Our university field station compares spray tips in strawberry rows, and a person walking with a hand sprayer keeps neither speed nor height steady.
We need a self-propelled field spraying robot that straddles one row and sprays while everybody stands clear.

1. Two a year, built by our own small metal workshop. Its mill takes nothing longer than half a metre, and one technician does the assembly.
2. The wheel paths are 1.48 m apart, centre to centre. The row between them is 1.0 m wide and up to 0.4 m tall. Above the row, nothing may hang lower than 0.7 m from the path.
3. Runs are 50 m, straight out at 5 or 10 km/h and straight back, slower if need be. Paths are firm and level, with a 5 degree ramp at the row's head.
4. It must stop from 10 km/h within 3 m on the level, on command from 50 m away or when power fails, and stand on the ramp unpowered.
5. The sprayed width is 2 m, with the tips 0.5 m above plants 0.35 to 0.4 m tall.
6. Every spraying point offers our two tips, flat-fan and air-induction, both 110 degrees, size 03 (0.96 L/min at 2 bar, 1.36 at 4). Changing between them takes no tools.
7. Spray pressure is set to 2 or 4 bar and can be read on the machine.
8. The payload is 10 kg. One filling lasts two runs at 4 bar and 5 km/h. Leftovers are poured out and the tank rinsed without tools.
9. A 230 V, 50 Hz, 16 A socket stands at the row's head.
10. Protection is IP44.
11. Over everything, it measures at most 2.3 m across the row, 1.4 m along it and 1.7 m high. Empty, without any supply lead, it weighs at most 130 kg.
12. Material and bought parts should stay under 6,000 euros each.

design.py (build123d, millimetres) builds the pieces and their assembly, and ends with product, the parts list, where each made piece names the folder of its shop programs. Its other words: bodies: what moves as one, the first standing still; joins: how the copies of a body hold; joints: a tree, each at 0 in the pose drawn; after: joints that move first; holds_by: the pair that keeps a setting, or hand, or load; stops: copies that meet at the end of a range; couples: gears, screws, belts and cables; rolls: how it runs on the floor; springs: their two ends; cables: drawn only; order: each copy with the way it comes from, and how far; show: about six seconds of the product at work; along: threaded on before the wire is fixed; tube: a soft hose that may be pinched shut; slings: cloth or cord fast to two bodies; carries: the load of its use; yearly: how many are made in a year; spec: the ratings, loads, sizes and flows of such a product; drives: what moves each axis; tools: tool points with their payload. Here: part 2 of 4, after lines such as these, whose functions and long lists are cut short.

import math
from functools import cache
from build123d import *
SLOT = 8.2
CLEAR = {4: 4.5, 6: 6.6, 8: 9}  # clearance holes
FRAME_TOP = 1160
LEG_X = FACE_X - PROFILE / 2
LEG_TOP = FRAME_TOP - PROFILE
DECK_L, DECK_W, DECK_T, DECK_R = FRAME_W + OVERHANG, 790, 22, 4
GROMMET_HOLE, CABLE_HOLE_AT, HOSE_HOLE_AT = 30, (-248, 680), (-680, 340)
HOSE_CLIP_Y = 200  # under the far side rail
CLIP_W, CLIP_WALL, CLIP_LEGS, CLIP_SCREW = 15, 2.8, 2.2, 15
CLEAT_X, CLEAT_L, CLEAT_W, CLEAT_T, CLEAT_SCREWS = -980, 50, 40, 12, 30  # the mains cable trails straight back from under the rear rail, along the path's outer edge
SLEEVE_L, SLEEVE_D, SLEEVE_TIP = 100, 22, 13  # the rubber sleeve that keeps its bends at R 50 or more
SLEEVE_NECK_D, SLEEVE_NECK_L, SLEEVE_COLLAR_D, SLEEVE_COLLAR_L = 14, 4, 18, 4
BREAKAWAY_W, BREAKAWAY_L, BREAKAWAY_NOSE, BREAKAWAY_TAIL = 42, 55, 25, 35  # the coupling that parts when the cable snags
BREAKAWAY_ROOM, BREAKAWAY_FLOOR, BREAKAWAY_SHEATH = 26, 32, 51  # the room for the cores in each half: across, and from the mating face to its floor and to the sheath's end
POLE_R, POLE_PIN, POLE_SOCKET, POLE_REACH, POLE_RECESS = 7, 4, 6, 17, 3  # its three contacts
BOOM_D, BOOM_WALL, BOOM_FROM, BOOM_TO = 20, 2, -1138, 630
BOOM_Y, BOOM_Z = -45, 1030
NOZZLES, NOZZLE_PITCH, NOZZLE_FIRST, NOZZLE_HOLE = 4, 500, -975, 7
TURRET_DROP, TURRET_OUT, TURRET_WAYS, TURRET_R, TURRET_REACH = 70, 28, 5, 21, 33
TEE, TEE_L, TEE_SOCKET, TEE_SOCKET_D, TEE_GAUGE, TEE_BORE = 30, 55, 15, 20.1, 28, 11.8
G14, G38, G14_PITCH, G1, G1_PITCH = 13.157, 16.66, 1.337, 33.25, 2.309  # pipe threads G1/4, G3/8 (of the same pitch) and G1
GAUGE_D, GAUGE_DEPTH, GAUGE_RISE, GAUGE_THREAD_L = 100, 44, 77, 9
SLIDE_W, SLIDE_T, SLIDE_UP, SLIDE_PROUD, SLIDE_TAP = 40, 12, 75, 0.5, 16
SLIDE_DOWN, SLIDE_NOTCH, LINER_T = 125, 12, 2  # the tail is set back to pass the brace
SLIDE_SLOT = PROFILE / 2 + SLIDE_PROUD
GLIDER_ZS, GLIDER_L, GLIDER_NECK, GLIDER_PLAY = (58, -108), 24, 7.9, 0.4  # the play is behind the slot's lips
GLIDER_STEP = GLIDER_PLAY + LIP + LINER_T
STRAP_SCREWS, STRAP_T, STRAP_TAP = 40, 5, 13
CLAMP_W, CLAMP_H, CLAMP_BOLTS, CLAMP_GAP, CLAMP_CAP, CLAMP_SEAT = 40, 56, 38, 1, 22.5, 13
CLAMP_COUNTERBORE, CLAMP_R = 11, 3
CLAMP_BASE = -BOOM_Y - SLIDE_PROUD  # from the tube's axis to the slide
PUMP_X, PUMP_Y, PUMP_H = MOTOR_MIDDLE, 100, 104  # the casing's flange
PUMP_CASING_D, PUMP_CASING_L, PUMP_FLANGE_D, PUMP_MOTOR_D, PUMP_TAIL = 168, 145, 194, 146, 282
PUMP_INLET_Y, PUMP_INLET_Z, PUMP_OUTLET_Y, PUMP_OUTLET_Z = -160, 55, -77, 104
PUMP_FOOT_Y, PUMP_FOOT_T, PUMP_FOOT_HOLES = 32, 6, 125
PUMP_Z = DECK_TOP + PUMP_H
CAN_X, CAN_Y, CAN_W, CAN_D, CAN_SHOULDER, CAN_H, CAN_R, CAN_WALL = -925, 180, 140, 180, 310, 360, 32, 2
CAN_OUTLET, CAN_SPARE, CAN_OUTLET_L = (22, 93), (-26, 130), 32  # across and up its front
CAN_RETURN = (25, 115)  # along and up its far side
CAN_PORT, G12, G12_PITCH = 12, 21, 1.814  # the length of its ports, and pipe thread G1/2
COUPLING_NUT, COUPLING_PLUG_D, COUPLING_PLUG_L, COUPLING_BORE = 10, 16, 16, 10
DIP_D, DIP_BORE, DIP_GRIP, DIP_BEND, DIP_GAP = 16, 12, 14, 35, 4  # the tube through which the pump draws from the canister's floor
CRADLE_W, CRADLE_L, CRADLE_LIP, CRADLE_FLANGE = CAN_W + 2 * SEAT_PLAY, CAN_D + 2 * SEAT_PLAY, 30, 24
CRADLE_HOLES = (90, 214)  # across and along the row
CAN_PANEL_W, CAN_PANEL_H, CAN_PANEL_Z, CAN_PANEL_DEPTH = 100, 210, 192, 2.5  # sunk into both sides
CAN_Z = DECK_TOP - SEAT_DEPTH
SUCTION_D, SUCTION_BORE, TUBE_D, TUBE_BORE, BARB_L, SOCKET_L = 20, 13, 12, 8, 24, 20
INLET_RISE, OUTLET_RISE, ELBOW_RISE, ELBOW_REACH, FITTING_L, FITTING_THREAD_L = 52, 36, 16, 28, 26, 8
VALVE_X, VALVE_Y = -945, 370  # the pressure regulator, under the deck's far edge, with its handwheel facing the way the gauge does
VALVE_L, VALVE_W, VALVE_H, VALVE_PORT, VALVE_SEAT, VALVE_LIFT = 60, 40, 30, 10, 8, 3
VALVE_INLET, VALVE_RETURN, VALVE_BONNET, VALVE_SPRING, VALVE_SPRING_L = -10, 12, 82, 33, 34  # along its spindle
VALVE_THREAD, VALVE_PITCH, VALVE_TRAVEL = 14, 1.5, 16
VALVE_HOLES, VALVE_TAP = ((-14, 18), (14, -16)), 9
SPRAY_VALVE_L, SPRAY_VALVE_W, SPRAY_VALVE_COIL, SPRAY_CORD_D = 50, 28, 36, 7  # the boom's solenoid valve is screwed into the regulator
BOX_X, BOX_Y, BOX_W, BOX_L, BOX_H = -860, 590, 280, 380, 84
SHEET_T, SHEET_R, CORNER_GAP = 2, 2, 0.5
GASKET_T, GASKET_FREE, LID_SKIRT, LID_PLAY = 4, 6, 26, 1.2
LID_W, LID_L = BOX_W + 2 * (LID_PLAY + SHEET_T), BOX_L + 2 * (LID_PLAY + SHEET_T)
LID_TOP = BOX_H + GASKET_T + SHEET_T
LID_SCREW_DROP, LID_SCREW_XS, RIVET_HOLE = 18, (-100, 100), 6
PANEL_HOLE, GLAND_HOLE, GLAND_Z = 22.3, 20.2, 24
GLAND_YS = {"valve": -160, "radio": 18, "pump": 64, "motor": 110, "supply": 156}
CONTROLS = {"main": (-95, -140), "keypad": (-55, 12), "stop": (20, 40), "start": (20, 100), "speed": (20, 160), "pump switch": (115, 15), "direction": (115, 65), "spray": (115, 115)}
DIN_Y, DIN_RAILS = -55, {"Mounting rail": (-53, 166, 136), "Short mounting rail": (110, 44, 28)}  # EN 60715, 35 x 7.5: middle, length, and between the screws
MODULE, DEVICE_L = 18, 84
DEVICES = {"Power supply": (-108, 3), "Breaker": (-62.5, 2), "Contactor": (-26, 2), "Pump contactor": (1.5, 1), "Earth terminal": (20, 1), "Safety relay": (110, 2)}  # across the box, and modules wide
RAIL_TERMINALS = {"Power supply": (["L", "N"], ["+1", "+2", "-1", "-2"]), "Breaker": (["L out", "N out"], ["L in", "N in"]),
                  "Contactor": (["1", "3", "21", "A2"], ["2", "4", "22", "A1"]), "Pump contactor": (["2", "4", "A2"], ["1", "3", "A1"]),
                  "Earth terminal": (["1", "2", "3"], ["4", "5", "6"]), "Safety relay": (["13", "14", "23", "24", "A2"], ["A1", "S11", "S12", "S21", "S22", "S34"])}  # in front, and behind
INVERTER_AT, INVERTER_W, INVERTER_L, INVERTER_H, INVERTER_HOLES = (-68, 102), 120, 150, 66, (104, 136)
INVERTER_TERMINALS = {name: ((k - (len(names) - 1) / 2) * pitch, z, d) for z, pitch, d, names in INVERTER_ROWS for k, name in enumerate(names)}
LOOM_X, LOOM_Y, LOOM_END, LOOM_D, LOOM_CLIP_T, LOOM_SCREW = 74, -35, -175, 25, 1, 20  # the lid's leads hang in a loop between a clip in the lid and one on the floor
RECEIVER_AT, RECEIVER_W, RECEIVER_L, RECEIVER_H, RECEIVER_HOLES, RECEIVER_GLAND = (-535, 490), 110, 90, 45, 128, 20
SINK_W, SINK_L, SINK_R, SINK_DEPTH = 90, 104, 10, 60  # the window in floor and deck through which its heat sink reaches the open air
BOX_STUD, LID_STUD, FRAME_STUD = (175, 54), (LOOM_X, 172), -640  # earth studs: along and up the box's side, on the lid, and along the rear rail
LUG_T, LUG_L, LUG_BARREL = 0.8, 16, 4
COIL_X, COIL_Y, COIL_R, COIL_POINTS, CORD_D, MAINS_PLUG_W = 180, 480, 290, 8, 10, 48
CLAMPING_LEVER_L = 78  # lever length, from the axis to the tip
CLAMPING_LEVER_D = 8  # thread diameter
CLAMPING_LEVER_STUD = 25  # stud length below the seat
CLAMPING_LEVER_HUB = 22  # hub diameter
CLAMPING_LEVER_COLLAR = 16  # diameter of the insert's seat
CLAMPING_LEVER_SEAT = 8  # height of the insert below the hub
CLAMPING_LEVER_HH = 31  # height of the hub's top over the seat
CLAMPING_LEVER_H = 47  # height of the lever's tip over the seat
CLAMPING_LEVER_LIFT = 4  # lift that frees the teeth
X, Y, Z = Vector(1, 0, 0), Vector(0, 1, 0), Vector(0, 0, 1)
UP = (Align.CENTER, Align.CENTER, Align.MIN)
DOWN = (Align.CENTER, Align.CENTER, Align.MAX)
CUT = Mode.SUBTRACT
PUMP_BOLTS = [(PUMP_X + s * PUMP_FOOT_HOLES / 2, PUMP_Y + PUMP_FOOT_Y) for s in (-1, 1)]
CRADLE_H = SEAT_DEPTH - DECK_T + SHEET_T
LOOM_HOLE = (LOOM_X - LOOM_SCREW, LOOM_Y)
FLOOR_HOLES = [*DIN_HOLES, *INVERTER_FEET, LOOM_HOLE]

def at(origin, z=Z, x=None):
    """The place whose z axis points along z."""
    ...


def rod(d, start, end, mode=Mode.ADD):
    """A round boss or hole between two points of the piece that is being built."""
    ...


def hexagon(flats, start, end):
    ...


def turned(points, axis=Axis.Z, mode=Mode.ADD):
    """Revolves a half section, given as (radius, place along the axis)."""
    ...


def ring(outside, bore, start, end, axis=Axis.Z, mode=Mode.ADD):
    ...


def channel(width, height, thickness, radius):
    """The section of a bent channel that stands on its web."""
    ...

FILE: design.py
@cache
def make_gauge():
    """Stands on the shoulder of its thread, and the dial faces -x; glass and movement are left out"""
    with BuildPart() as gauge:
        rod(GAUGE_D - 4, (12, 0, GAUGE_RISE), (12 - GAUGE_DEPTH, 0, GAUGE_RISE))
        fillet(gauge.edges().group_by(Axis.X)[-1], 4)
        rod(GAUGE_D, (24 - GAUGE_DEPTH, 0, GAUGE_RISE), (12 - GAUGE_DEPTH, 0, GAUGE_RISE))
        rod(GAUGE_D - 10, (17 - GAUGE_DEPTH, 0, GAUGE_RISE), (12 - GAUGE_DEPTH, 0, GAUGE_RISE), CUT)
        Box(19, 19, GAUGE_RISE - 40, align=UP)
        rod(G14, (0, 0, 0), (0, 0, -GAUGE_THREAD_L))
        rod(3, (0, 0, 10), (0, 0, -GAUGE_THREAD_L), CUT)
    return gauge.part


@cache
def make_gauge_dial():
    with BuildPart() as dial:
        Cylinder(GAUGE_D / 2 - 5, 1, align=UP)
        with BuildSketch(Plane.XY.offset(1)):
            with PolarLocations(38, 13, -45, 270, endpoint=True):
                Rectangle(8, 1.2)
        extrude(amount=-0.5, mode=CUT)
        Cylinder(2, 4, align=UP)  # the movement's arbor
    return dial.part


@cache
def make_gauge_pointer():
    with BuildPart() as pointer:
        with BuildSketch():
            Circle(5)
            Polygon((-12, -2.5), (34, -0.4), (34, 0.4), (-12, 2.5), align=None)
            Circle(2, mode=CUT)
        extrude(amount=2)
    return pointer.part


@cache
def slide_outline():
    """The clamp seats on y = 0, and z = 0 is the boom's height."""
    with BuildSketch(Plane.YZ) as outline:
        with Locations((0, -SLIDE_DOWN)):
            Rectangle(SLIDE_W, SLIDE_DOWN + SLIDE_UP, align=Align.MIN)
            Rectangle(SLIDE_NOTCH, SLIDE_DOWN - CLAMP_H / 2, align=Align.MIN, mode=CUT)
        with Locations((SLIDE_SLOT, 0)):
            Circle(CLEAR[8] / 2, mode=CUT)  # for the lever
    return outline.sketch


@cache
def make_boom_slide():
    """Lies on its liner with x = 0."""
    with BuildPart() as slide:
        extrude(slide_outline(), SLIDE_T, dir=-X)
        for z in GLIDER_ZS:
            rod(CLEAR[4], (0, SLIDE_SLOT, z), (-SLIDE_T, SLIDE_SLOT, z), CUT)
        for z in (-CLAMP_BOLTS / 2, CLAMP_BOLTS / 2):
            rod(6, (-SLIDE_T / 2, 0, z), (-SLIDE_T / 2, SLIDE_TAP, z), CUT)
            rod(5, (-SLIDE_T / 2, 0, z), (-SLIDE_T / 2, SLIDE_TAP + 4, z), CUT)
    return slide.part


@cache
def make_slide_liner():
    """The gliders' necks pass through it and carry it along."""
    with BuildPart() as liner:
        extrude(slide_outline(), LINER_T, dir=X)
        with Locations(*[(0, SLIDE_SLOT, z) for z in GLIDER_ZS]):
            Box(2 * LINER_T, SLOT, GLIDER_L + SLOT - GLIDER_NECK, mode=CUT)
    return liner.part


@cache
def make_slot_glider():
    """Runs behind the lips of a slot 8 with z = 0; its neck is screwed against the slide. The brass insert is one with it"""
    with BuildPart() as glider:
        extrude(tee_section(GLIDER_NECK, GLIDER_STEP), GLIDER_L / 2, both=True)
        Hole(4 / 2)
    return glider.part


@cache
def make_clamp_base():
    """The tube lies on x, and the block reaches back along +z."""
    with BuildPart() as base:
        with Locations((0, 0, CLAMP_GAP / 2)):
            Box(CLAMP_W, CLAMP_H, CLAMP_BASE - CLAMP_GAP / 2, align=UP)
        rod(BOOM_D, (-CLAMP_W, 0, 0), (CLAMP_W, 0, 0), CUT)
        with GridLocations(0, CLAMP_BOLTS, 1, 2):
            Hole(CLEAR[6] / 2)
    return base.part


@cache
def make_clamp_cap():
    with BuildPart() as cap:
        with Locations((0, 0, CLAMP_GAP / 2)):
            Box(CLAMP_W, CLAMP_H, CLAMP_CAP - CLAMP_GAP / 2, align=UP)
        fillet(cap.edges().group_by(Axis.Z)[-1].filter_by(Axis.X), CLAMP_R)
        rod(BOOM_D, (-CLAMP_W, 0, 0), (CLAMP_W, 0, 0), CUT)
        with Locations(*[(0, y, CLAMP_CAP) for y in (-CLAMP_BOLTS / 2, CLAMP_BOLTS / 2)]):
            CounterBoreHole(CLEAR[6] / 2, CLAMP_COUNTERBORE / 2, CLAMP_CAP - CLAMP_SEAT)
    return cap.part


def make_clamping_lever_insert():
    low = Align.CENTER, Align.CENTER, Align.MIN
    with BuildPart() as insert:
        Cylinder(CLAMPING_LEVER_COLLAR / 2, CLAMPING_LEVER_SEAT, align=low)
        chamfer(insert.edges().group_by(Axis.Z)[0], 0.5)
        Cylinder(0.31 * CLAMPING_LEVER_HUB, CLAMPING_LEVER_SEAT + 0.3 * CLAMPING_LEVER_HH, align=low)  # toothed part, inside the hub
        with Locations((0, 0, CLAMPING_LEVER_SEAT)):
            Cylinder(0.12 * CLAMPING_LEVER_HUB, 0.95 * CLAMPING_LEVER_HH - CLAMPING_LEVER_SEAT, align=low)  # screw that holds the lever
        with Locations((0, 0, 0.88 * CLAMPING_LEVER_HH)):
            Cylinder(0.23 * CLAMPING_LEVER_HUB, 0.1 * CLAMPING_LEVER_HH, align=low)
        with Locations((0, 0, 0.98 * CLAMPING_LEVER_HH)):
            Box(0.5 * CLAMPING_LEVER_HUB, 0.07 * CLAMPING_LEVER_HUB, 0.1 * CLAMPING_LEVER_HH, mode=Mode.SUBTRACT)  # screwdriver slot
        with Locations((0, 0, -CLAMPING_LEVER_STUD)):
            Cone(0.4 * CLAMPING_LEVER_D, CLAMPING_LEVER_D / 2, 0.1 * CLAMPING_LEVER_D, align=low)
        with Locations((0, 0, 0.1 * CLAMPING_LEVER_D - CLAMPING_LEVER_STUD)):
            Cylinder(CLAMPING_LEVER_D / 2, CLAMPING_LEVER_STUD - 0.1 * CLAMPING_LEVER_D, align=low)
    return insert.part


def make_clamping_lever_lever():
    low = Align.CENTER, Align.CENTER, Align.MIN
    with BuildPart() as lever:
        # the arm: ovals from the hub up to the tip
        for x, z, w, h in [(0, 0.7 * CLAMPING_LEVER_HH, 0.62, 0.5), (0.3 * CLAMPING_LEVER_L, 0.86 * CLAMPING_LEVER_HH, 0.54, 0.42), (0.65 * CLAMPING_LEVER_L, CLAMPING_LEVER_H - 0.42 * CLAMPING_LEVER_HUB, 0.64, 0.44), (CLAMPING_LEVER_L, CLAMPING_LEVER_H - 0.2 * CLAMPING_LEVER_HUB, 0.68, 0.4)]:
            with BuildSketch(Plane((x, 0, z), x_dir=(0, 1, 0), z_dir=(1, 0, 0))):
                Ellipse(w * CLAMPING_LEVER_HUB / 2, h * CLAMPING_LEVER_HUB / 2)
        loft()
        fillet(lever.edges().group_by(Axis.X)[-1], 0.1 * CLAMPING_LEVER_HUB)
        with Locations((0, 0, CLAMPING_LEVER_SEAT)):
            Cone(CLAMPING_LEVER_HUB / 2, 0.44 * CLAMPING_LEVER_HUB, CLAMPING_LEVER_HH - CLAMPING_LEVER_SEAT, align=low)
        fillet(lever.edges().filter_by(GeomType.CIRCLE).group_by(Axis.Z)[-1], 0.08 * CLAMPING_LEVER_HUB)
        with Locations((0, 0, CLAMPING_LEVER_SEAT)):
            Cylinder(0.31 * CLAMPING_LEVER_HUB + 0.1, 0.3 * CLAMPING_LEVER_HH + 0.3, align=low, mode=Mode.SUBTRACT)
        Cylinder(0.12 * CLAMPING_LEVER_HUB + 0.1, CLAMPING_LEVER_HH, align=low, mode=Mode.SUBTRACT)
        with Locations((0, 0, 0.88 * CLAMPING_LEVER_HH - CLAMPING_LEVER_LIFT - 2.5)):  # room for the lift, the pressed spring and the screw's head
            Cylinder(0.23 * CLAMPING_LEVER_HUB + 0.15, CLAMPING_LEVER_HH, align=low, mode=Mode.SUBTRACT)
    return lever.part


# Nozzle body: the boom lies on x, the turret turns about y below it.
TURRET_AT = Vector(0, -TURRET_OUT, -TURRET_DROP)
TURRET_OUTLETS = [X.rotate(Axis.Z, k * 360 / TURRET_WAYS) for k in range(TURRET_WAYS)]


@cache
def make_nozzle_holder():
    with BuildPart() as holder:
        rod(32, (-13, 0, 0), (13, 0, 0))
        Box(26, 50, 12)
        split(bisect_by=Plane.XY.offset(-0.4), keep=Keep.BOTTOM)
        rod(22, (0, 0, -8), (0, 0, -TURRET_DROP - 10))
        with Locations((0, 0, -STRAP_T)):
            Box(10, 50, STRAP_TAP - STRAP_T, align=DOWN)  # bosses for the strap's screws
        rod(BOOM_D, (-13, 0, 0), (13, 0, 0), CUT)
        rod(NOZZLE_HOLE - 0.2, (0, 0, -8), (0, 0, -12))  # spigot
        rod(26, (0, 0, -38), (0, 20, -38))  # anti-drip diaphragm and its lid
        rod(36, (0, 18, -38), (0, 36, -38))
        rod(36, (0, 0, -TURRET_DROP), (0, 13.1 - TURRET_OUT, -TURRET_DROP))
        rod(16, (0, 0, -TURRET_DROP), TURRET_AT - Y * 14)  # the plug that the turret turns on
        rod(28, TURRET_AT - Y * 13.1, TURRET_AT - Y * 21)
        rod(5, (0, 0, 0), (0, 0, -TURRET_DROP), CUT)
        rod(7, (0, 4, -TURRET_DROP), TURRET_AT - Y * 4, CUT)
        rod(5, TURRET_AT, TURRET_AT - Z * 9, CUT)
        for y in (-STRAP_SCREWS / 2, STRAP_SCREWS / 2):
            rod(4, (0, y, 0), (0, y, -STRAP_TAP), CUT)
    return holder.part


@cache
def make_nozzle_strap():
    with BuildPart() as strap:
        rod(31, (-13, 0, 0), (13, 0, 0))
        Box(26, 50, 2 * STRAP_T)
        split(bisect_by=Plane.XY.offset(0.4))
        rod(BOOM_D, (-13, 0, 0), (13, 0, 0), CUT)
        with GridLocations(0, STRAP_SCREWS, 1, 2):
            Hole(CLEAR[4] / 2)
    return strap.part


@cache
def make_turret():
    with BuildPart() as turret:
        Cylinder(TURRET_R, 26)
        for way in TURRET_OUTLETS:
            rod(18, way * 12, way * TURRET_REACH)
            rod(6, way * 5, way * TURRET_REACH, CUT)
        Hole(16.1 / 2)
    return turret.part


@cache
def make_nozzle_cap():
    """A winged cap with its tip; it seats on the turret's outlet at z = 0."""
    with BuildPart() as cap:
        turned([(9, -9), (12.5, -9), (12.5, 10), (10, 14), (6, 14), (6, 19), (4, 21), (0.6, 21), (0.6, 17), (3, 15), (3, 0), (9, 0)])
        with Locations((0, 0, 4)):
            with GridLocations(0, 29, 1, 2):
                Box(4, 7, 12)  # wings
        with Locations((0, 0, 21)):
            Box(1.4, 12, 3, mode=CUT)  # the slit that spreads the fan
    return cap.part


@cache
def make_spare_cap():
    """A low cap that shuts an outlet without a tip."""
    with BuildPart() as cap:
        turned([(9, -9), (11.5, -9), (11.5, 1), (10, 2.5), (0, 2.5), (0, 0), (9, 0)])
    return cap.part


# ---------------------------------------------------------------- jet pump: its axis on y, the casing's flange at y = 0

PUMP_INLET = Vector(0, PUMP_INLET_Y, PUMP_INLET_Z)
PUMP_OUTLET = Vector(0, PUMP_OUTLET_Y, PUMP_OUTLET_Z)
PUMP_GLAND, PUMP_TERMINALS = Vector(-62, 60, 84), Vector(-20, 70, 80)


def pot(radius, front, back, corner):
    with BuildPart() as shape:
        rod(2 * radius, Y * front, Y * back)
        fillet(shape.faces().sort_by_distance(Y * front)[0].edges(), corner)
    return shape.part


@cache
def make_pump_casing():
    r, flange = PUMP_CASING_D / 2, PUMP_FLANGE_D / 2
    with BuildPart() as casing:
        add(pot(r, -PUMP_CASING_L, 0, 30))
        turned([(r - 1, -24), (r + 3, -18), (r + 3, -3), (flange, -3), (flange, 0), (r - 1, 0)], Axis.Y)
        rod(41, PUMP_INLET, PUMP_INLET + Y * 40)
        rod(41, PUMP_OUTLET, PUMP_OUTLET - Z * 35)
        hexagon(19, (0, -PUMP_CASING_L - 8, -52), (0, 10 - PUMP_CASING_L, -52))  # drain plug
        hexagon(19, (0, -42, r + 8), (0, -42, r - 4))  # filling plug
        for k in range(8):
            spot = (X * (flange - 5)).rotate(Axis.Y, 22.5 + 45 * k)
            rod(8.5, spot - Y * 8, spot - Y * 2)  # casing screws
        add(pot(r - 1.5, 1.5 - PUMP_CASING_L, 1, 28.5), mode=CUT)
        rod(G1, PUMP_INLET, PUMP_INLET + Y * 34, CUT)
        rod(G1, PUMP_OUTLET, PUMP_OUTLET - Z * 35, CUT)
    return casing.part


@cache
def make_pump_ejector():
    """Suction neck, nozzle, venturi and diffuser."""
    with BuildPart() as ejector:
        turned([(0, -134), (17, -134), (17, -100), (22, -52), (72, -48), (72, -10), (0, -10)], Axis.Y)
        rod(G1, PUMP_INLET + Y * 15, PUMP_INLET + Y * 54)
        rod(26, (0, -120, 0), (0, -120, PUMP_INLET_Z))
        turned([(0, -134), (4, -134), (4, -130), (12, -130), (12, -110), (6, -104), (17, -44), (64, -44), (64, -10), (0, -10)], Axis.Y, CUT)
        rod(22, PUMP_INLET, PUMP_INLET + Y * 50, CUT)
        rod(18, (0, -120, 0), (0, -120, PUMP_INLET_Z), CUT)
        for k in range(6):
            way = X.rotate(Axis.Y, 60 * k)
            rod(14, way * 55 - Y * 27, way * 75 - Y * 27, CUT)
    return ejector.part


@cache
def make_pump_impeller():
    with BuildPart() as impeller:
        turned([(17, -43), (19, -43), (19, -34), (61, -32), (61, -30.5), (17, -32)], Axis.Y)
        turned([(6, -24), (61, -24), (61, -22.5), (10, -22.5), (10, -15), (6, -15)], Axis.Y)
        with BuildSketch(Plane.XZ.offset(23.5)):
            with PolarLocations(39, 6):
                Rectangle(44, 1.5, rotation=40)
        extrude(amount=8.7)
    return impeller.part


@cache
def make_pump_back_plate():
    with BuildPart() as plate:
        turned([(14, -10), (82.5, -10), (82.5, 0), (PUMP_FLANGE_D / 2, 0), (PUMP_FLANGE_D / 2, 2), (81, 2), (81, -8.5), (15.5, -8.5), (15.5, 0), (14, 0)], Axis.Y)
    return plate.part


@cache
def make_pump_seal():
    with BuildPart() as seal:
        ring(29.2, 11, -14, 0, Axis.Y)  # drawn free: its boot grips shaft and plate
    return seal.part


@cache
def make_pump_motor():
    """Bracket with its foot, housing, end shield and terminals."""
    r, flange = PUMP_MOTOR_D / 2, PUMP_FLANGE_D / 2
    with BuildPart() as motor:
        turned([(0, 2), (flange, 2), (flange, 9), (r + 4, 14), (r, 30), (r, 178), (r - 3, 178), (r - 3, 192), (60, 202), (0, 202)], Axis.Y)
        with BuildSketch(Plane.XZ.offset(-12)):
            Polygon((-76, -PUMP_H), (76, -PUMP_H), (76, PUMP_FOOT_T - PUMP_H), (46, PUMP_FOOT_T - PUMP_H), (38, -55), (-38, -55), (-46, PUMP_FOOT_T - PUMP_H), (-76, PUMP_FOOT_T - PUMP_H), align=None)
        extrude(amount=2 * (12 - PUMP_FOOT_Y))
        for x, _ in PUMP_BOLTS:
            rod(CLEAR[8], (x - PUMP_X, PUMP_FOOT_Y, -PUMP_H), (x - PUMP_X, PUMP_FOOT_Y, PUMP_FOOT_T - PUMP_H), CUT)
        with BuildSketch(Plane.XZ.offset(-30)):
            with PolarLocations(r, 2, 25, 130, endpoint=True):
                Rectangle(5, 4)
        extrude(amount=-140)  # a rib along each side
        with Locations((0, 100, 60)):
            Box(70, 120, 14, align=UP)  # seat of the terminal box
        with Locations(PUMP_TERMINALS):
            Box(20, 40, 20)
        rod(16, (0, 160, -PUMP_H), (0, 160, -62))  # the rear rest
        rod(32, (0, 160, -PUMP_H), (0, 160, 7 - PUMP_H))
        rod(120, Y * 32, Y * 186, CUT)
        rod(32, Y * 18, Y * 198, CUT)
        rod(14, Y * 0, Y * 202, CUT)
    return motor.part


@cache
def make_pump_stator():
    with BuildPart() as stator:
        turned([(33, 68), (37, 68), (37, 46), (54, 46), (54, 68), (60, 68), (60, 150), (54, 150), (54, 172), (37, 172), (37, 150), (33, 150)], Axis.Y)
    return stator.part


@cache
def make_pump_bearing():
    with BuildPart() as bearing:
        ring(32, 12.1, 0, 10, Axis.Y)  # 6201
    return bearing.part


@cache
def make_pump_rotor():
    with BuildPart() as rotor:
        turned([(0, -28), (6, -28), (6, 68), (32.5, 68), (32.5, 150), (6, 150), (6, 212), (58, 212), (58, 215), (12, 215), (12, 240), (0, 240)], Axis.Y)
        with BuildSketch(Plane.XZ.offset(-214)):
            with PolarLocations(34, 9):
                Rectangle(46, 2)
        extrude(amount=-24)  # fan
    return rotor.part


@cache
def make_pump_cowl():
    r = PUMP_MOTOR_D / 2
    with BuildPart() as cowl:
        add(pot(r + 1, PUMP_TAIL, 175, 26))
        add(pot(r, PUMP_TAIL - 1, 174, 25), mode=CUT)
        with BuildSketch(Plane.XZ.offset(-PUMP_TAIL)):
            with GridLocations(9, 0, 7, 1):
                SlotOverall(62, 5, rotation=90)
        extrude(amount=2, mode=CUT)
    return cowl.part


@cache
def make_pump_terminal_box():
    with BuildPart() as box:
        with BuildSketch(Plane.YZ):
            Polygon((32, 74), (174, 74), (174, 84), (160, 100), (32, 100), align=None)
        extrude(amount=45, both=True)
        fillet(box.edges().group_by(Axis.Z)[-1], 3)
        with BuildSketch(Plane.XY.offset(88)):
            with Locations((0, 101)):
                Rectangle(100, 150)
                Rectangle(88, 136, mode=CUT)
        extrude(amount=1, mode=CUT)  # the seam of its lid
        rod(14, PUMP_GLAND, PUMP_GLAND + X * 20)
        rod(8.4, PUMP_GLAND, PUMP_GLAND + X * 25, CUT)
        with Locations((0, 96, 76)):
            Box(84, 120, 21, align=UP, mode=CUT)
        rod(20, (22, 45, 85), (22, 125, 85))  # run capacitor
        with Locations(PUMP_TERMINALS):
            Box(21, 41, 20, mode=CUT)
    return box.part


# ---------------------------------------------------------------- canister, fittings, valve and hoses

CAN_NECK_Y = -35
OUTLET_PORT, SPARE_PORT = [Axis((x, -CAN_D / 2, z), -Y) for x, z in (CAN_OUTLET, CAN_SPARE)]
RETURN_PORT = Axis((CAN_PANEL_DEPTH - CAN_W / 2, *CAN_RETURN), -X)
CAN_PORTS = ((OUTLET_PORT, G12, G12_PITCH), (RETURN_PORT, G12, G12_PITCH), (SPARE_PORT, G14, G14_PITCH))


def can_body(wall):
    with BuildPart() as body:
        with BuildSketch(Plane.XY.offset(wall)):
            RectangleRounded(CAN_W - 2 * wall, CAN_D - 2 * wall, CAN_R - wall)
        extrude(amount=CAN_SHOULDER - wall)
        fillet(body.edges().group_by(Axis.Z)[0], 12 - wall)
        for z, inset in ((CAN_SHOULDER, 0), (CAN_SHOULDER + 22, 5), (CAN_SHOULDER + 40, 15), (CAN_H - wall, 28)):
            with BuildSketch(Plane.XY.offset(z)):
                RectangleRounded(CAN_W - 2 * (wall + inset), CAN_D - 2 * (wall + inset), CAN_R - wall)
        loft()
        for s in (1, -1):
            with BuildSketch(Plane(at((s * (CAN_W / 2 - wall), 0, CAN_PANEL_Z), X * -s))):
                RectangleRounded(CAN_PANEL_W + 2 * wall, CAN_PANEL_H + 2 * wall, 12 + wall)
            extrude(amount=CAN_PANEL_DEPTH, taper=45, mode=CUT)
    return body.part


@cache
def make_canister():
    with BuildPart() as can:
        add(can_body(0))
        rod(45, (0, CAN_NECK_Y, CAN_H - 1), (0, CAN_NECK_Y, CAN_H + 20))
        with BuildSketch(Plane.YZ):
            with Locations((28, CAN_H + 8)):
                RectangleRounded(66, 60, 16)
                RectangleRounded(42, 34, 8, mode=CUT)
        extrude(amount=11, both=True)
        add(can_body(CAN_WALL), mode=CUT)
        rod(39, (0, CAN_NECK_Y, CAN_H - 5), (0, CAN_NECK_Y, CAN_H + 20), CUT)
        for port, d, _ in CAN_PORTS:
            rod(d + 10, port.position, port.position - port.direction * CAN_PORT)
            rod(d, port.position, port.position - port.direction * CAN_PORT, CUT)
    return can.part


@cache
def make_canister_cradle():
    """Hangs under the deck by its two flanges."""
    wall, top, end = (CRADLE_L + SHEET_T) / 2, CRADLE_H - SHEET_T / 2, CRADLE_L / 2 + SHEET_T + CRADLE_FLANGE
    with BuildPart() as cradle:
        with BuildSketch(Plane.YZ):
            with BuildLine():
                FilletPolyline((-end, top), (-wall, top), (-wall, SHEET_T / 2), (wall, SHEET_T / 2), (wall, top), (end, top), radius=SHEET_R + SHEET_T / 2)
            trace(line_width=SHEET_T)
        extrude(amount=CRADLE_W / 2 - SHEET_R, both=True)
        extrude(Plane.XZ * channel(CRADLE_W + 2 * SHEET_T, CRADLE_LIP, SHEET_T, SHEET_R), CRADLE_L / 2 - SHEET_R, both=True)
        with GridLocations(*CRADLE_HOLES, 2, 2):
            Hole(CLEAR[4] / 2)
    return cradle.part


@cache
def make_canister_cap():
    with BuildPart() as cap:
        turned([(1, 0), (22.5, 0), (22.5, -16), (26, -16), (26, 1), (24, 3), (1, 3)])  # with a vent
    return cap.part

@cache
def make_canister_outlet():
    """The canister's half of a dry-break coupling, with a spigot for the dip tube; its valve is held open by the other half and left out"""
    spigot, plug, end = DIP_BORE / 2 + 0.2, COUPLING_PLUG_D / 2, COUPLING_NUT + COUPLING_PLUG_L
    with BuildPart() as outlet:
        hexagon(32, Z * 0, Z * COUPLING_NUT)
        turned([(0, -CAN_PORT - DIP_GRIP), (spigot, -CAN_PORT - DIP_GRIP), (spigot, -CAN_PORT), (G12 / 2, -CAN_PORT), (G12 / 2, 0), (plug, 0), (plug, end - 1), (plug - 1, end), (0, end)])
        Hole(COUPLING_BORE / 2)
    return outlet.part


def coupling_socket(tail_d, tail_l):
    """The hose's half of a dry-break coupling; its valve and latch are left out"""
    with BuildPart() as socket:
        turned([(0, COUPLING_NUT), (14, COUPLING_NUT), (14, CAN_OUTLET_L - 6), (11, CAN_OUTLET_L), (tail_d / 2, CAN_OUTLET_L), (tail_d / 2, CAN_OUTLET_L + tail_l), (0, CAN_OUTLET_L + tail_l)])
        rod(COUPLING_PLUG_D, Z * COUPLING_NUT, Z * (COUPLING_NUT + COUPLING_PLUG_L), CUT)
        Hole(COUPLING_BORE / 2)
    return socket.part


@cache
def make_suction_coupling():
    return coupling_socket(SUCTION_BORE, BARB_L)


@cache
def make_return_coupling():
    with BuildPart() as socket:
        add(coupling_socket(19, SOCKET_L))
        rod(TUBE_D, Z * CAN_OUTLET_L, Z * (CAN_OUTLET_L + SOCKET_L), CUT)
    return socket.part


@cache
def make_spare_port():
    """A capped elbow."""
    with BuildPart() as port:
        rod(G14, (0, 0, -10), (0, 0, 0))
        hexagon(17, (0, 0, 0), (0, 0, 6))
        rod(11, (0, 0, 0), (0, 0, 48))
        rod(17, (-8, 0, 48), (22, 0, 48))
    return port.part


@cache
def make_inlet_elbow():
    with BuildPart() as elbow:
        turned([(0, -14), (G1 / 2, -14), (G1 / 2, 0), (14, 0), (14, 30), (15, 30), (15, INLET_RISE + 10), (11, INLET_RISE + 15), (0, INLET_RISE + 15)])
        hexagon(38, (0, 0, 0), (0, 0, 12))
        rod(22, (0, 0, INLET_RISE), (ELBOW_REACH, 0, INLET_RISE))
        rod(SUCTION_BORE, (0, 0, INLET_RISE), (ELBOW_REACH + BARB_L, 0, INLET_RISE))
        rod(18, (0, 0, -14), (0, 0, INLET_RISE + 6), CUT)
        rod(10, (0, 0, INLET_RISE), (ELBOW_REACH + BARB_L, 0, INLET_RISE), CUT)
    return elbow.part


def push_in_elbow(thread, length, flats, rise):
    with BuildPart() as elbow:
        rod(thread, (0, 0, -length), (0, 0, 0))
        hexagon(flats, (0, 0, 0), (0, 0, rise / 3))
        rod(17, (0, 0, 0), (0, 0, rise))
        rod(19, (-9.5, 0, rise), (ELBOW_REACH, 0, rise))
        rod(9, (0, 0, -length), (0, 0, rise), CUT)
        rod(10, (-5, 0, rise), (ELBOW_REACH, 0, rise), CUT)
        rod(TUBE_D, (ELBOW_REACH - SOCKET_L, 0, rise), (ELBOW_REACH, 0, rise), CUT)
    return elbow.part


@cache
def make_outlet_elbow():
    return push_in_elbow(G1, 14, 36, OUTLET_RISE)


@cache
def make_boom_elbow():
    return push_in_elbow(G14, 9, 17, ELBOW_RISE)


@cache
def make_tube_fitting():
    with BuildPart() as fitting:
        rod(G38, (0, 0, -FITTING_THREAD_L), (0, 0, 0))
        hexagon(20, (0, 0, 0), (0, 0, 6))
        rod(19, (0, 0, 0), (0, 0, FITTING_L))
        Hole(TUBE_BORE / 2)
        rod(TUBE_D, (0, 0, FITTING_L - SOCKET_L), (0, 0, FITTING_L), CUT)
    return fitting.part


VALVE_PORTS = ((Vector(-VALVE_W / 2, 0, VALVE_INLET), X), (Vector(VALVE_W / 2, 0, VALVE_RETURN), -X), (Z * -VALVE_L / 2, Z))


@cache
def make_valve_body():
    """The liquid comes in at -x and goes on to the boom at -z. What the boom doesn't take lifts the poppet off its seat, whose edge lies on z = 2, and leaves at +x for the canister."""
    with BuildPart() as body:
        Box(VALVE_W, VALVE_H, VALVE_L)
        rod(26, Z * VALVE_L / 2, Z * VALVE_BONNET)
        for mouth, way in VALVE_PORTS:
            rod(G38, mouth, mouth + way * VALVE_PORT, CUT)
            rod(VALVE_SEAT, mouth, mouth + way * VALVE_W / 2, CUT)
        rod(VALVE_SEAT, Z * -VALVE_L / 2, Z * VALVE_L / 2, CUT)
        rod(18, Z * 2, Z * 20, CUT)
        rod(VALVE_THREAD, Z * VALVE_L / 2, Z * VALVE_BONNET, CUT)
        for x, z in VALVE_HOLES:
            rod(4, (x, VALVE_H / 2, z), (x, VALVE_H / 2 - VALVE_TAP, z), CUT)
    return body.part


@cache
def make_valve_poppet():
    """Drawn on its seat; the seal round its stem is left out"""
    seat, stem, shoulder = VALVE_SEAT / 2, VALVE_SEAT / 2 - 0.02, 20 - VALVE_LIFT
    with BuildPart() as poppet:
        turned([(0, 1), (seat - 1, 1), (seat + 1, 3), (seat + 1, shoulder), (stem, shoulder), (stem, VALVE_SPRING - 2), (6.5, VALVE_SPRING - 2), (6.5, VALVE_SPRING), (0, VALVE_SPRING)])
    return poppet.part


@cache
def make_valve_spring():
    """Wire 1.1, 8 active coils, 1.2 N/mm, 36 long when free: the poppet lifts at 0.5 bar, and at 4.4 with the spindle screwed home."""
    with BuildPart() as spring:
        ring(12, 9.8, 0, VALVE_SPRING_L)
    return spring.part


@cache
def make_valve_spindle():
    """Spindle and handwheel, drawn at the lowest pressure."""
    tip, wheel = VALVE_SPRING + VALVE_SPRING_L, VALVE_BONNET + VALVE_TRAVEL
    with BuildPart() as spindle:
        turned([(0, tip), (VALVE_THREAD / 2, tip), (VALVE_THREAD / 2, wheel), (13, wheel), (22, wheel + 4), (22, wheel + 12), (19, wheel + 14), (0, wheel + 14)])
        with Locations((0, 0, wheel + 8)):
            with PolarLocations(25, 8):
                Cylinder(6, 18, mode=CUT)  # finger grips
    return spindle.part


SPRAY_PLUG = Vector(45, 0, (SPRAY_VALVE_W + SPRAY_VALVE_COIL) / 2)


@cache
def make_spray_valve():
    """Body, coil and plug. The liquid comes in at -x, rises through the seat, whose edge lies on z = 2, and leaves at +x."""
    end = SPRAY_VALVE_L / 2
    with BuildPart() as valve:
        Box(SPRAY_VALVE_L, SPRAY_VALVE_W, SPRAY_VALVE_W)
        rod(G38, X * -end, X * (-end - FITTING_THREAD_L))
        with BuildSketch(Plane.XY.offset(SPRAY_VALVE_W / 2)):
            RectangleRounded(32, SPRAY_VALVE_W, 5)
        extrude(amount=SPRAY_VALVE_COIL)
        rod(20, SPRAY_PLUG - X * 30, SPRAY_PLUG)
        rod(SPRAY_CORD_D + 0.4, SPRAY_PLUG - X * 15, SPRAY_PLUG, CUT)
        rod(G38, X * end, X * (end - VALVE_PORT), CUT)
        rod(7, (-SPRAY_VALVE_L, 0, -3), (3, 0, -3), CUT)
        rod(VALVE_SEAT, Z * -3, Z * 2, CUT)
        rod(16, Z * 2, Z * 10, CUT)
        rod(7, (0, 0, 6), (end - VALVE_PORT, 0, 4), CUT)
        rod(12, Z * 10, Z * (40 + VALVE_LIFT), CUT)
    return valve.part


@cache
def make_spray_valve_plunger():
    """Drawn shut, as it is without current; its spring and the diaphragm that helps it are left out"""
    with BuildPart() as plunger:
        rod(11.9, Z * 2, Z * 40)
    return plunger.part


def hose(outside, bore, start, heading, corners, end, arriving, straight):
    """Straight over its fittings at both ends, and in arcs round the corners between them."""
    points = [start + heading * straight, *map(Vector, corners), end - arriving * straight]
    ways = [(b - a).normalized() for a, b in zip(points, points[1:])]
    rooms = [(b - a).length * (1 if k in (0, len(corners)) else 0.48) for k, (a, b) in enumerate(zip(points, points[1:]))]
    with BuildPart() as tube:
        with BuildLine():
            last = start
            for k, corner in enumerate(points[1:-1]):
                reach = min(rooms[k:k + 2])
                Line(last, corner - ways[k] * reach)
                TangentArc(corner - ways[k] * reach, last := corner + ways[k + 1] * reach, tangent=ways[k])
            Line(last, end)
        with BuildSketch(Plane(at(start, heading))):
            Circle(outside / 2)
            Circle(bore / 2, mode=CUT)
        sweep()
    return tube.part


PUMP_AT = Vector(PUMP_X, PUMP_Y, PUMP_Z)
VALVE_AT = Vector(VALVE_X, VALVE_Y, FRAME_TOP - VALVE_H / 2)
SPRAY_VALVE_AT = VALVE_AT + X * (VALVE_L + SPRAY_VALVE_L) / 2
FITTINGS = {"inlet": Axis(VALVE_AT + (-VALVE_INLET, VALVE_W / 2), Y), "return": Axis(VALVE_AT + (-VALVE_RETURN, -VALVE_W / 2), -Y), "boom": Axis(SPRAY_VALVE_AT + X * SPRAY_VALVE_L / 2, X)}
TUBE_ENDS = {name: port.position + port.direction * (FITTING_L - SOCKET_L) for name, port in FITTINGS.items()}
CAN_AT = Vector(CAN_X, CAN_Y, CAN_Z)
OUTLET_AT, RETURN_AT = CAN_AT + OUTLET_PORT.position, CAN_AT + RETURN_PORT.position
BOOM_AT = Vector(0, BOOM_Y, BOOM_Z)
TEE_AT = BOOM_AT + X * (BOOM_FROM + TEE_SOCKET - TEE_L)
BOOM_INLET = TEE_AT - X * ELBOW_RISE - Z * (ELBOW_REACH - SOCKET_L)
HOSE_CLIP_AT = Vector(-LEG_X - CLIP_SCREW, HOSE_CLIP_Y, LEG_TOP - CLIP_WALL - TUBE_D / 2)
DIP_MOUTH = Vector(CAN_OUTLET[1] - CAN_WALL - DIP_GAP, 0, -CAN_PORT - DIP_GRIP - 2 - DIP_BEND)
SUCTION_FROM = OUTLET_AT - Y * CAN_OUTLET_L
SUCTION_TO = PUMP_AT + PUMP_INLET - Y * INLET_RISE - Z * ELBOW_REACH


@cache
def make_suction_hose():
    corners = [SUCTION_FROM - Y * 66, (-765, -56, 1116), (-600, -104, 1064), (-410, -118, 1118), SUCTION_TO - Z * 80]
    return hose(SUCTION_D, SUCTION_BORE, SUCTION_FROM, -Y, corners, SUCTION_TO, Z, BARB_L + 2)


@cache
def make_pressure_tube():
    start = PUMP_AT + PUMP_OUTLET + Z * OUTLET_RISE - Y * (ELBOW_REACH - SOCKET_L)
    corners = [start - Y * 90, (-320, -180, 1378), (-410, -196, 1298), (-462, -80, 1260), (-480, 130, 1227), (-500, HOSE_HOLE_AT[1], 1227),
               (*HOSE_HOLE_AT, 1230), (*HOSE_HOLE_AT, 1105), (-790, 510, 1120), TUBE_ENDS["inlet"] + Y * 114]
    return hose(TUBE_D, TUBE_BORE, start, -Y, corners, TUBE_ENDS["inlet"], -Y, SOCKET_L + 4)


@cache
def make_boom_hose():
    """From the spray valve through its clip to the boom; the loop beyond the clip gives as the boom is set."""
    corners = [TUBE_ENDS["boom"] + X * 85, (-755, 280, 1130), HOSE_CLIP_AT + Y * 80, HOSE_CLIP_AT - Y * 55, (-745, 112, 1050), (-810, 68, 940), (-950, 10, 880), (-1110, -25, 902), BOOM_INLET - Z * 62]
    return hose(TUBE_D, TUBE_BORE, TUBE_ENDS["boom"], X, corners, BOOM_INLET, Z, SOCKET_L + 2)


@cache
def make_return_tube():
    """Round the deck's far edge, behind the canister"""
    end = RETURN_AT - X * CAN_OUTLET_L
    corners = [TUBE_ENDS["return"] - Y * 62, (-1115, 282, 1145), end - X * 90]
    return hose(TUBE_D, TUBE_BORE, TUBE_ENDS["return"], -Y, corners, end, X, SOCKET_L + 2)


@cache
def make_dip_tube():
    """Hangs from its spigot toward +x"""
    return hose(DIP_D, DIP_BORE, Z * -CAN_PORT, -Z, [Z * DIP_MOUTH.Z], DIP_MOUTH, X, DIP_GRIP + 2)


@cache
def make_hose_clip():
    with BuildPart() as clip:
        ring(SUCTION_D + 1.4, SUCTION_D, -4.5, 4.5)
        rod(7, (SUCTION_D / 2 + 3.6, -8, 0), (SUCTION_D / 2 + 3.6, 8, 0))
    return clip.part


# ---------------------------------------------------------------- control box and cable


def tray(width, length, height):
    """A sheet with four sides bent up; the long sides lap over the ends of the short ones. The TIG beads that close corners and reliefs are left out"""
    corner = SHEET_R + SHEET_T
    with BuildPart() as sheet:
        extrude(Plane.XZ * channel(width, height, SHEET_T, SHEET_R), length / 2 - corner, both=True)
        extrude(Plane.YZ * channel(length, height, SHEET_T, SHEET_R), width / 2 - corner, both=True)
        with Locations((0, 0, corner + SHEET_T)):
            with GridLocations(width - SHEET_T, 0, 2, 1):
                Box(SHEET_T, length, height - corner - SHEET_T, align=UP)
            with GridLocations(0, length - SHEET_T, 1, 2):
                Box(width - 2 * (SHEET_T + CORNER_GAP), SHEET_T, height - corner - SHEET_T, align=UP)
    return sheet.part


@cache
def make_control_box():
    with BuildPart() as box:
        add(tray(BOX_W, BOX_L, BOX_H))
        for x, y in FLOOR_HOLES:
            rod(CLEAR[4], (x, y, 0), (x, y, SHEET_T), CUT)
        with BuildSketch():
            with Locations(INVERTER_AT):
                RectangleRounded(SINK_W, SINK_L, SINK_R)
        extrude(amount=SHEET_T, mode=CUT)
        for d, (y, z) in ((CLEAR[4], BOX_STUD), *[(GLAND_HOLE, (y, GLAND_Z)) for y in GLAND_YS.values()]):
            rod(d, (0, y, z), (BOX_W, y, z), CUT)
        for x in LID_SCREW_XS:
            rod(RIVET_HOLE, (x, -BOX_L, LID_TOP - LID_SCREW_DROP), (x, BOX_L, LID_TOP - LID_SCREW_DROP), CUT)
    return box.part


@cache
def make_box_lid():
    """Drawn face down, as it is bent."""
    with BuildPart() as lid:
        add(tray(LID_W, LID_L, LID_SKIRT))
        for d, (x, y) in ((CLEAR[4], LID_STUD), (CLEAR[4], LOOM_HOLE), *[(PANEL_HOLE, place) for place in CONTROLS.values()]):
            rod(d, (-x, y, 0), (-x, y, SHEET_T), CUT)
        for x in LID_SCREW_XS:
            rod(CLEAR[4], (x, -LID_L, LID_SCREW_DROP), (x, LID_L, LID_SCREW_DROP), CUT)
    return lid.part


@cache
def make_lid_gasket():
    with BuildPart() as gasket:
        with BuildSketch():
            Rectangle(BOX_W + 2 * LID_PLAY, BOX_L + 2 * LID_PLAY)
            offset(amount=-8, mode=CUT)
        extrude(amount=GASKET_FREE)
        fillet(gasket.faces().sort_by(Axis.Z)[-1].outer_wire().edges(), SHEET_R)  # it follows the lid's bends
    return gasket.part


@cache
def make_mounting_rail(piece):
    _, length, screws = DIN_RAILS[piece]
    with BuildPart() as rail:
        with BuildSketch(Plane.YZ):
            Polygon((0, 0), (13.5, 0), (13.5, 6.5), (17.5, 6.5), (17.5, 7.5), (12.5, 7.5), (12.5, 1), (0, 1), align=None)
            mirror(about=Plane.YZ)
        extrude(amount=length / 2, both=True)
        with GridLocations(screws, 0, 2, 1):
            Hole(CLEAR[4] / 2)
    return rail.part


def terminal_xs(piece, side):
    """The terminals in the front (0) or rear (1) of a device on the rail, from its middle."""
    names = RAIL_TERMINALS[piece][side]
    return {name: ((k + 0.5) / len(names) - 0.5) * DEVICES[piece][1] * MODULE for k, name in enumerate(names)}


def rail_device(piece, height):
    """A modular housing to DIN 43880 that clips over the rail's flanges."""
    with BuildPart() as device:
        with BuildSketch(Plane.YZ):
            Polygon((0, 7.5), (17.5, 7.5), (17.5, 6.5), (16.9, 6.5), (16.9, 6), (18, 2), (DEVICE_L / 2, 2), (DEVICE_L / 2, 46), (22.5, 46), (22.5, height), (0, height), align=None)
            mirror(about=Plane.YZ)
        extrude(amount=DEVICES[piece][1] * MODULE / 2, both=True)
        with Locations(*[(x, y, 46) for side, y in enumerate((-33, 33)) for x in terminal_xs(piece, side).values()]):
            Hole(2.4, 4)  # terminal screws
    return device.part


@cache
def make_breaker():
    with BuildPart() as breaker:
        add(rail_device("Breaker", 66))
        with Locations((0, 6, 66)):
            Box(28, 8, 7, align=UP)
    return breaker.part


@cache
def make_power_supply():
    return rail_device("Power supply", 60)


@cache
def make_contactor():
    return rail_device("Contactor", 66)


@cache
def make_pump_contactor():
    return rail_device("Pump contactor", 66)


@cache
def make_safety_relay():
    return rail_device("Safety relay", 62)


@cache
def make_earth_terminal():
    return rail_device("Earth terminal", 48)


@cache
def make_inverter():
    with BuildPart() as inverter:
        with BuildSketch():
            RectangleRounded(INVERTER_W, INVERTER_L, 4)
            with GridLocations(*INVERTER_HOLES, 2, 2):
                Circle(CLEAR[4] / 2, mode=CUT)
        extrude(amount=4)  # flange
        with GridLocations((SINK_W - 14) / 8, 0, 9, 1):
            Box(2, SINK_L - 12, SINK_DEPTH, align=DOWN)
        with BuildSketch(Plane.YZ.offset(0)):
            with Locations((0, 4)):
                Rectangle(INVERTER_L - 30, INVERTER_H - 4, align=(Align.CENTER, Align.MIN))
        extrude(amount=INVERTER_W / 2, both=True)
        with Locations((-15, 0, INVERTER_H)):
            Box(50, 70, 2, mode=CUT)  # the seat of its keypad, which is in the lid instead
        for y, z, d in INVERTER_TERMINALS.values():
            rod(d, (INVERTER_W / 2, y, z), (INVERTER_W / 2 - 1, y, z), CUT)
    return inverter.part


def panel_head():
    """The bezel and M22 barrel of a panel device; its seal is left out, and its knob or button stands still"""
    turned([(0, -14), (11, -14), (11, 0), (15, 0), (15, 8), (13, 10), (0, 10)])


@cache
def make_cam_switch():
    with BuildPart() as switch:
        panel_head()
        turned([(0, 4), (22, 4), (22, 26), (19, 30), (0, 30)])
        with BuildSketch(Plane.XY.offset(30)):
            SlotOverall(44, 14, rotation=45)
        extrude(amount=20)
    return switch.part


@cache
def make_emergency_stop():
    with BuildPart() as stop:
        panel_head()
        turned([(0, 10), (9, 10), (9, 20), (20, 20), (20, 30), (16, 36), (8, 39), (0, 39)])
    return stop.part


@cache
def make_start_button():
    with BuildPart() as button:
        panel_head()
        rod(22, Z * 10, Z * 14)
    return button.part


@cache
def make_direction_switch():
    with BuildPart() as switch:
        panel_head()
        with BuildSketch(Plane.XY.offset(10)):
            SlotOverall(27, 8)
        extrude(amount=15)
    return switch.part


@cache
def make_speed_knob():
    with BuildPart() as knob:
        panel_head()
        turned([(0, 10), (11, 10), (9.5, 26), (0, 26)])
        with Locations((6, 0, 26)):
            Box(8, 1.2, 1, mode=CUT)
    return knob.part


@cache
def make_keypad():
    with BuildPart() as keypad:
        panel_head()
        with BuildSketch():
            RectangleRounded(60, 72, 5)
        extrude(amount=16)
        with Locations((14, 0, 16)):
            Box(18, 54, 2, mode=CUT)  # display
        with Locations((-13, 0, 16)):
            with GridLocations(14, 18, 2, 3):
                Box(9, 12, 2)  # keys
    return keypad.part


@cache
def make_contact_block():
    """Ring nut and contacts behind the panel."""
    with BuildPart() as block:
        rod(29, Z * -SHEET_T, Z * -14)
        with Locations((0, 0, -14)):
            Box(30, 40, 31, align=DOWN)
        rod(22, Z * -SHEET_T, Z * -14, CUT)
    return block.part


@cache
def make_gland():
    """Body, sealing ring, clamping seal and dome nut as one"""
    with BuildPart() as gland:
        turned([(0, -9), (10, -9), (10, 0), (12, 0), (12, 19), (8, 27), (0, 27)])
        hexagon(25, Z * 0, Z * 6)
        hexagon(25, Z * 8, Z * 17)
        Hole(CORD_D / 2 + 0.2)
    return gland.part


@cache
def make_gland_nut():
    with BuildPart() as nut:
        hexagon(26, Z * -SHEET_T, Z * (-SHEET_T - 6))
        Hole(10)
    return nut.part


@cache
def make_grommet():
    """Lines a hole in the deck, whose top is z = 0; its lip springs out below."""
    r = GROMMET_HOLE / 2
    with BuildPart() as grommet:
        turned([(r - 3, 0), (r - 1, 2), (r + 3, 2), (r + 3, 0), (r, 0), (r, -DECK_T), (r + 0.8, -DECK_T), (r - 1, -DECK_T - 3), (r - 3, -DECK_T - 1)])
    return grommet.part


@cache
def make_cable_clip(d):
    """The cable runs along x, and the screw stands at +y; band and lining are one"""
    with BuildPart() as clip:
        with BuildSketch(Plane.YZ):
            Rectangle(CLIP_SCREW + CLIP_W / 2, CLIP_LEGS, align=Align.MIN)
            with Locations((0, d / 2 + CLIP_WALL)):
                Circle(d / 2 + CLIP_WALL)
                Circle(d / 2, mode=CUT)
        extrude(amount=CLIP_W / 2, both=True)
        rod(6.4, (0, CLIP_SCREW, 0), (0, CLIP_SCREW, CLIP_LEGS), CUT)
    return clip.part


@cache
def make_earth_lug(d):
    """Lies on z = 0 round a stud; its lead leaves along +x."""
    with BuildPart() as lug:
        with BuildSketch():
            Circle(d + 0.25)
            Rectangle(LUG_L, LUG_BARREL - 1, align=(Align.MIN, Align.CENTER))
            Circle(d / 2 + 0.2, mode=CUT)
        extrude(amount=LUG_T)
        rod(LUG_BARREL, (LUG_L - 6, 0, LUG_BARREL / 2 + 0.2), (LUG_L, 0, LUG_BARREL / 2 + 0.2))
    return lug.part


@cache
def make_loom_clip():
    """The leads run along y, and the screw stands at +x."""
    with BuildPart() as clip:
        with BuildSketch(Plane.XZ):
            Rectangle(LOOM_SCREW + 5, 2 * LOOM_CLIP_T, align=Align.MIN)
            with Locations((0, LOOM_D / 2 + LOOM_CLIP_T)):
                Circle(LOOM_D / 2 + LOOM_CLIP_T)
                Circle(LOOM_D / 2, mode=CUT)
        extrude(amount=5, both=True)
        rod(CLEAR[4], (LOOM_SCREW, 0, 0), (LOOM_SCREW, 0, 2 * LOOM_CLIP_T), CUT)
    return clip.part


@cache
def make_cleat_half():
    """The cable runs along y on z = 0, and each mouth has a groove for the sleeve's collar; the ribs that grip the sheath are left out"""
    end = CLEAT_W / 2
    with BuildPart() as half:
        with BuildSketch():
            RectangleRounded(CLEAT_L, CLEAT_W, 4)
            with GridLocations(CLEAT_SCREWS, 0, 2, 1):
                Circle(CLEAR[6] / 2, mode=CUT)
        extrude(amount=CLEAT_T)
        rod(CORD_D, Y * -end, Y * end, CUT)
        for way in (Y, -Y):
            rod(SLEEVE_NECK_D, way * end, way * (end - SLEEVE_NECK_L), CUT)
            rod(SLEEVE_COLLAR_D, way * (end - SLEEVE_NECK_L), way * (end - SLEEVE_NECK_L - SLEEVE_COLLAR_L), CUT)
    return half.part


@cache
def make_bend_sleeve():
    """Stands out of the cleat along +z."""
    bore, neck, collar, back = CORD_D / 2, SLEEVE_NECK_D / 2, SLEEVE_COLLAR_D / 2, -SLEEVE_NECK_L - SLEEVE_COLLAR_L
    with BuildPart() as sleeve:
        turned([(bore, back), (collar, back), (collar, -SLEEVE_NECK_L), (neck, -SLEEVE_NECK_L), (neck, 0), (SLEEVE_D / 2, 0), (SLEEVE_TIP / 2, SLEEVE_L), (bore, SLEEVE_L)])
    return sleeve.part


POLES = [(X * POLE_R).rotate(Axis.Z, angle) for angle in (0, 120, 240)]  # earth, live and neutral; both halves have earth on +x


def breakaway_half():
    """A grip with room for the cores; the halves meet on z = 0."""
    with BuildPart() as half:
        with BuildSketch():
            RectangleRounded(BREAKAWAY_W, BREAKAWAY_W, 12)
        extrude(amount=BREAKAWAY_L)
        rod(BREAKAWAY_ROOM, Z * BREAKAWAY_FLOOR, Z * BREAKAWAY_L, CUT)
    return half.part


@cache
def make_breakaway_plug():
    """On the carrier's side: its pins stand in a shroud, and are dead once it is pulled out. Seal and detent are left out"""
    with BuildPart() as plug:
        add(breakaway_half())
        rod(BREAKAWAY_W - 8, Z * 0, Z * BREAKAWAY_NOSE, CUT)
        with Locations(*POLES):
            Hole(POLE_PIN / 2)
    return plug.part


@cache
def make_breakaway_socket():
    """On the live side: its contacts lie deep in the nose. Their shutters are left out"""
    with BuildPart() as socket:
        add(breakaway_half())
        rod(BREAKAWAY_W - 8, Z * 0, Z * -BREAKAWAY_NOSE)
        for pole in POLES:
            rod(POLE_PIN + 0.4, pole - Z * BREAKAWAY_NOSE, pole, CUT)
            rod(POLE_SOCKET, pole + Z * (POLE_RECESS - BREAKAWAY_NOSE), pole + Z * BREAKAWAY_FLOOR, CUT)
    return socket.part


@cache
def make_breakaway_pin():
    with BuildPart() as pin:
        rod(POLE_PIN, Z * (BREAKAWAY_NOSE - POLE_REACH), Z * BREAKAWAY_FLOOR)
        chamfer(pin.edges().group_by(Axis.Z)[0], 1)
    return pin.part


@cache
def make_breakaway_contact():
    """The slits that let it spring on the pin are left out"""
    with BuildPart() as contact:
        rod(POLE_SOCKET, Z * (POLE_RECESS - BREAKAWAY_NOSE), Z * BREAKAWAY_FLOOR)
        rod(POLE_PIN, Z * -BREAKAWAY_NOSE, Z * (POLE_REACH + 2 - BREAKAWAY_NOSE), CUT)
    return contact.part


@cache
def make_breakaway_gland():
    """Grips the sheath, and leads it out through a tapered tail; its thread and collet are left out"""
    bore, room, end = CORD_D / 2, BREAKAWAY_ROOM / 2, BREAKAWAY_L + BREAKAWAY_TAIL
    with BuildPart() as gland:
        turned([(bore, BREAKAWAY_SHEATH), (room, BREAKAWAY_SHEATH), (room, BREAKAWAY_L), (SLEEVE_D / 2, BREAKAWAY_L), (SLEEVE_TIP / 2, end), (bore, end)])
    return gland.part


@cache
def make_radio_receiver():
    """A sealed housing with its aerial inside, two ears and a gland"""
    with BuildPart() as receiver:
        with BuildSketch():
            RectangleRounded(RECEIVER_W, RECEIVER_L, 8)
        extrude(amount=RECEIVER_H)
        fillet(receiver.edges().group_by(Axis.Z)[-1], 4)
        with BuildSketch():
            SlotCenterToCenter(RECEIVER_HOLES, 16)
            with GridLocations(RECEIVER_HOLES, 0, 2, 1):
                Circle(CLEAR[4] / 2, mode=CUT)
        extrude(amount=4)
        mouth = (0, RECEIVER_L / 2 + RECEIVER_GLAND, GLAND_Z)
        rod(22, (0, 0, GLAND_Z), mouth)
        rod(CORD_D + 0.4, (0, RECEIVER_L / 2, GLAND_Z), mouth, CUT)
    return receiver.part


@cache
def make_radio_handset():
    """Keys for forward, reverse, pump and spray, and a latching stop button at its head"""
    with BuildPart() as handset:
        with BuildSketch():
            RectangleRounded(130, 62, 14)
        extrude(amount=34)
        fillet(handset.edges().group_by(Axis.Z)[-1], 6)
        with Locations((25, -14, 34), (25, 14, 34), (-5, -14, 34), (-5, 14, 34)):
            Cylinder(9, 4)
        rod(16, (60, 0, 17), (75, 0, 17))
        rod(30, (75, 0, 17), (87, 0, 17))
    return handset.part


@cache
def make_mains_plug():
    """Its body holds the residual-current trip, with keys for test and reset"""
    with BuildPart() as plug:
        turned([(0, 0), (7, 0), (9, 20), (18.5, 20), (18.5, 120), (0, 120)])
        with BuildSketch(Plane.XY.offset(20)):
            RectangleRounded(MAINS_PLUG_W, MAINS_PLUG_W, 10)
        extrude(amount=80)
        for z in (45, 70):
            rod(12, (0, 0, z), (0, MAINS_PLUG_W / 2 + 2, z))
        with Locations((0, 0, 120)):
            with GridLocations(19, 0, 2, 1):
                Cylinder(2.4, 19, align=UP)
    return plug.part


# ---------------------------------------------------------------- standard fasteners

HEADS = {"ISO7380": {6: (10.5, 3.3, 4), 8: (14, 4.4, 5)}, "ISO4762": {4: (7, 4, 3), 6: (10, 6, 5), 8: (13, 8, 6)}, "ISO4017": {8: (13, 5.3, 0)}, "TAPPING": {4.2: (8, 3.5, 2.5)}}


@cache
def make_screw(standard, d, length):
    wide, high, key = HEADS[standard][d]
    with BuildPart() as screw:
        turned([(0, 0), (d / 2, 0), (d / 2, 0.6 - length), (d / 2 - 0.6, -length), (0, -length)])
        if standard == "ISO4017":
            hexagon(wide, Z * 0, Z * high)
        elif standard == "ISO4762":
            turned([(0, 0), (wide / 2, 0), (wide / 2, 0.9 * high), (wide / 2 - 0.1 * high, high), (0, high)])
        else:
            turned([(0, 0), (wide / 2, 0), (wide / 2, 0.15 * high), (0.43 * wide, 0.5 * high), (0.33 * wide, 0.8 * high), (0.23 * wide, high), (0, high)])
        if key:
            with BuildSketch(Plane.XY.offset(high)):
                RegularPolygon(key / 2, 6, major_radius=False)
            extrude(amount=-0.55 * high, mode=CUT)
    return screw.part


@cache
def make_set_screw(d, length):
    with BuildPart() as screw:
        turned([(0, 0), (d / 2, 0), (d / 2, 0.6 - length), (d / 2 - 0.6, -length), (0, -length)])
        with BuildSketch():
            RegularPolygon(d / 4, 6, major_radius=False)
        extrude(amount=-2.5, mode=CUT)
    return screw.part


@cache
def make_nut(d, flats, high):
    with BuildPart() as nut:
        hexagon(flats, Z * 0, Z * high)
        Hole(d / 2)
    return nut.part


@cache
def make_lock_nut(d, flats, high, collar):
    with BuildPart() as nut:
        hexagon(flats, Z * 0, Z * high)
        turned([(0, high), (0.47 * flats, high), (0.4 * flats, collar), (0, collar)])
        Hole(d / 2)
    return nut.part


@cache
def make_washer(bore, outside, thickness):
    with BuildPart() as washer:
        ring(outside, bore, 0, thickness)
    return washer.part
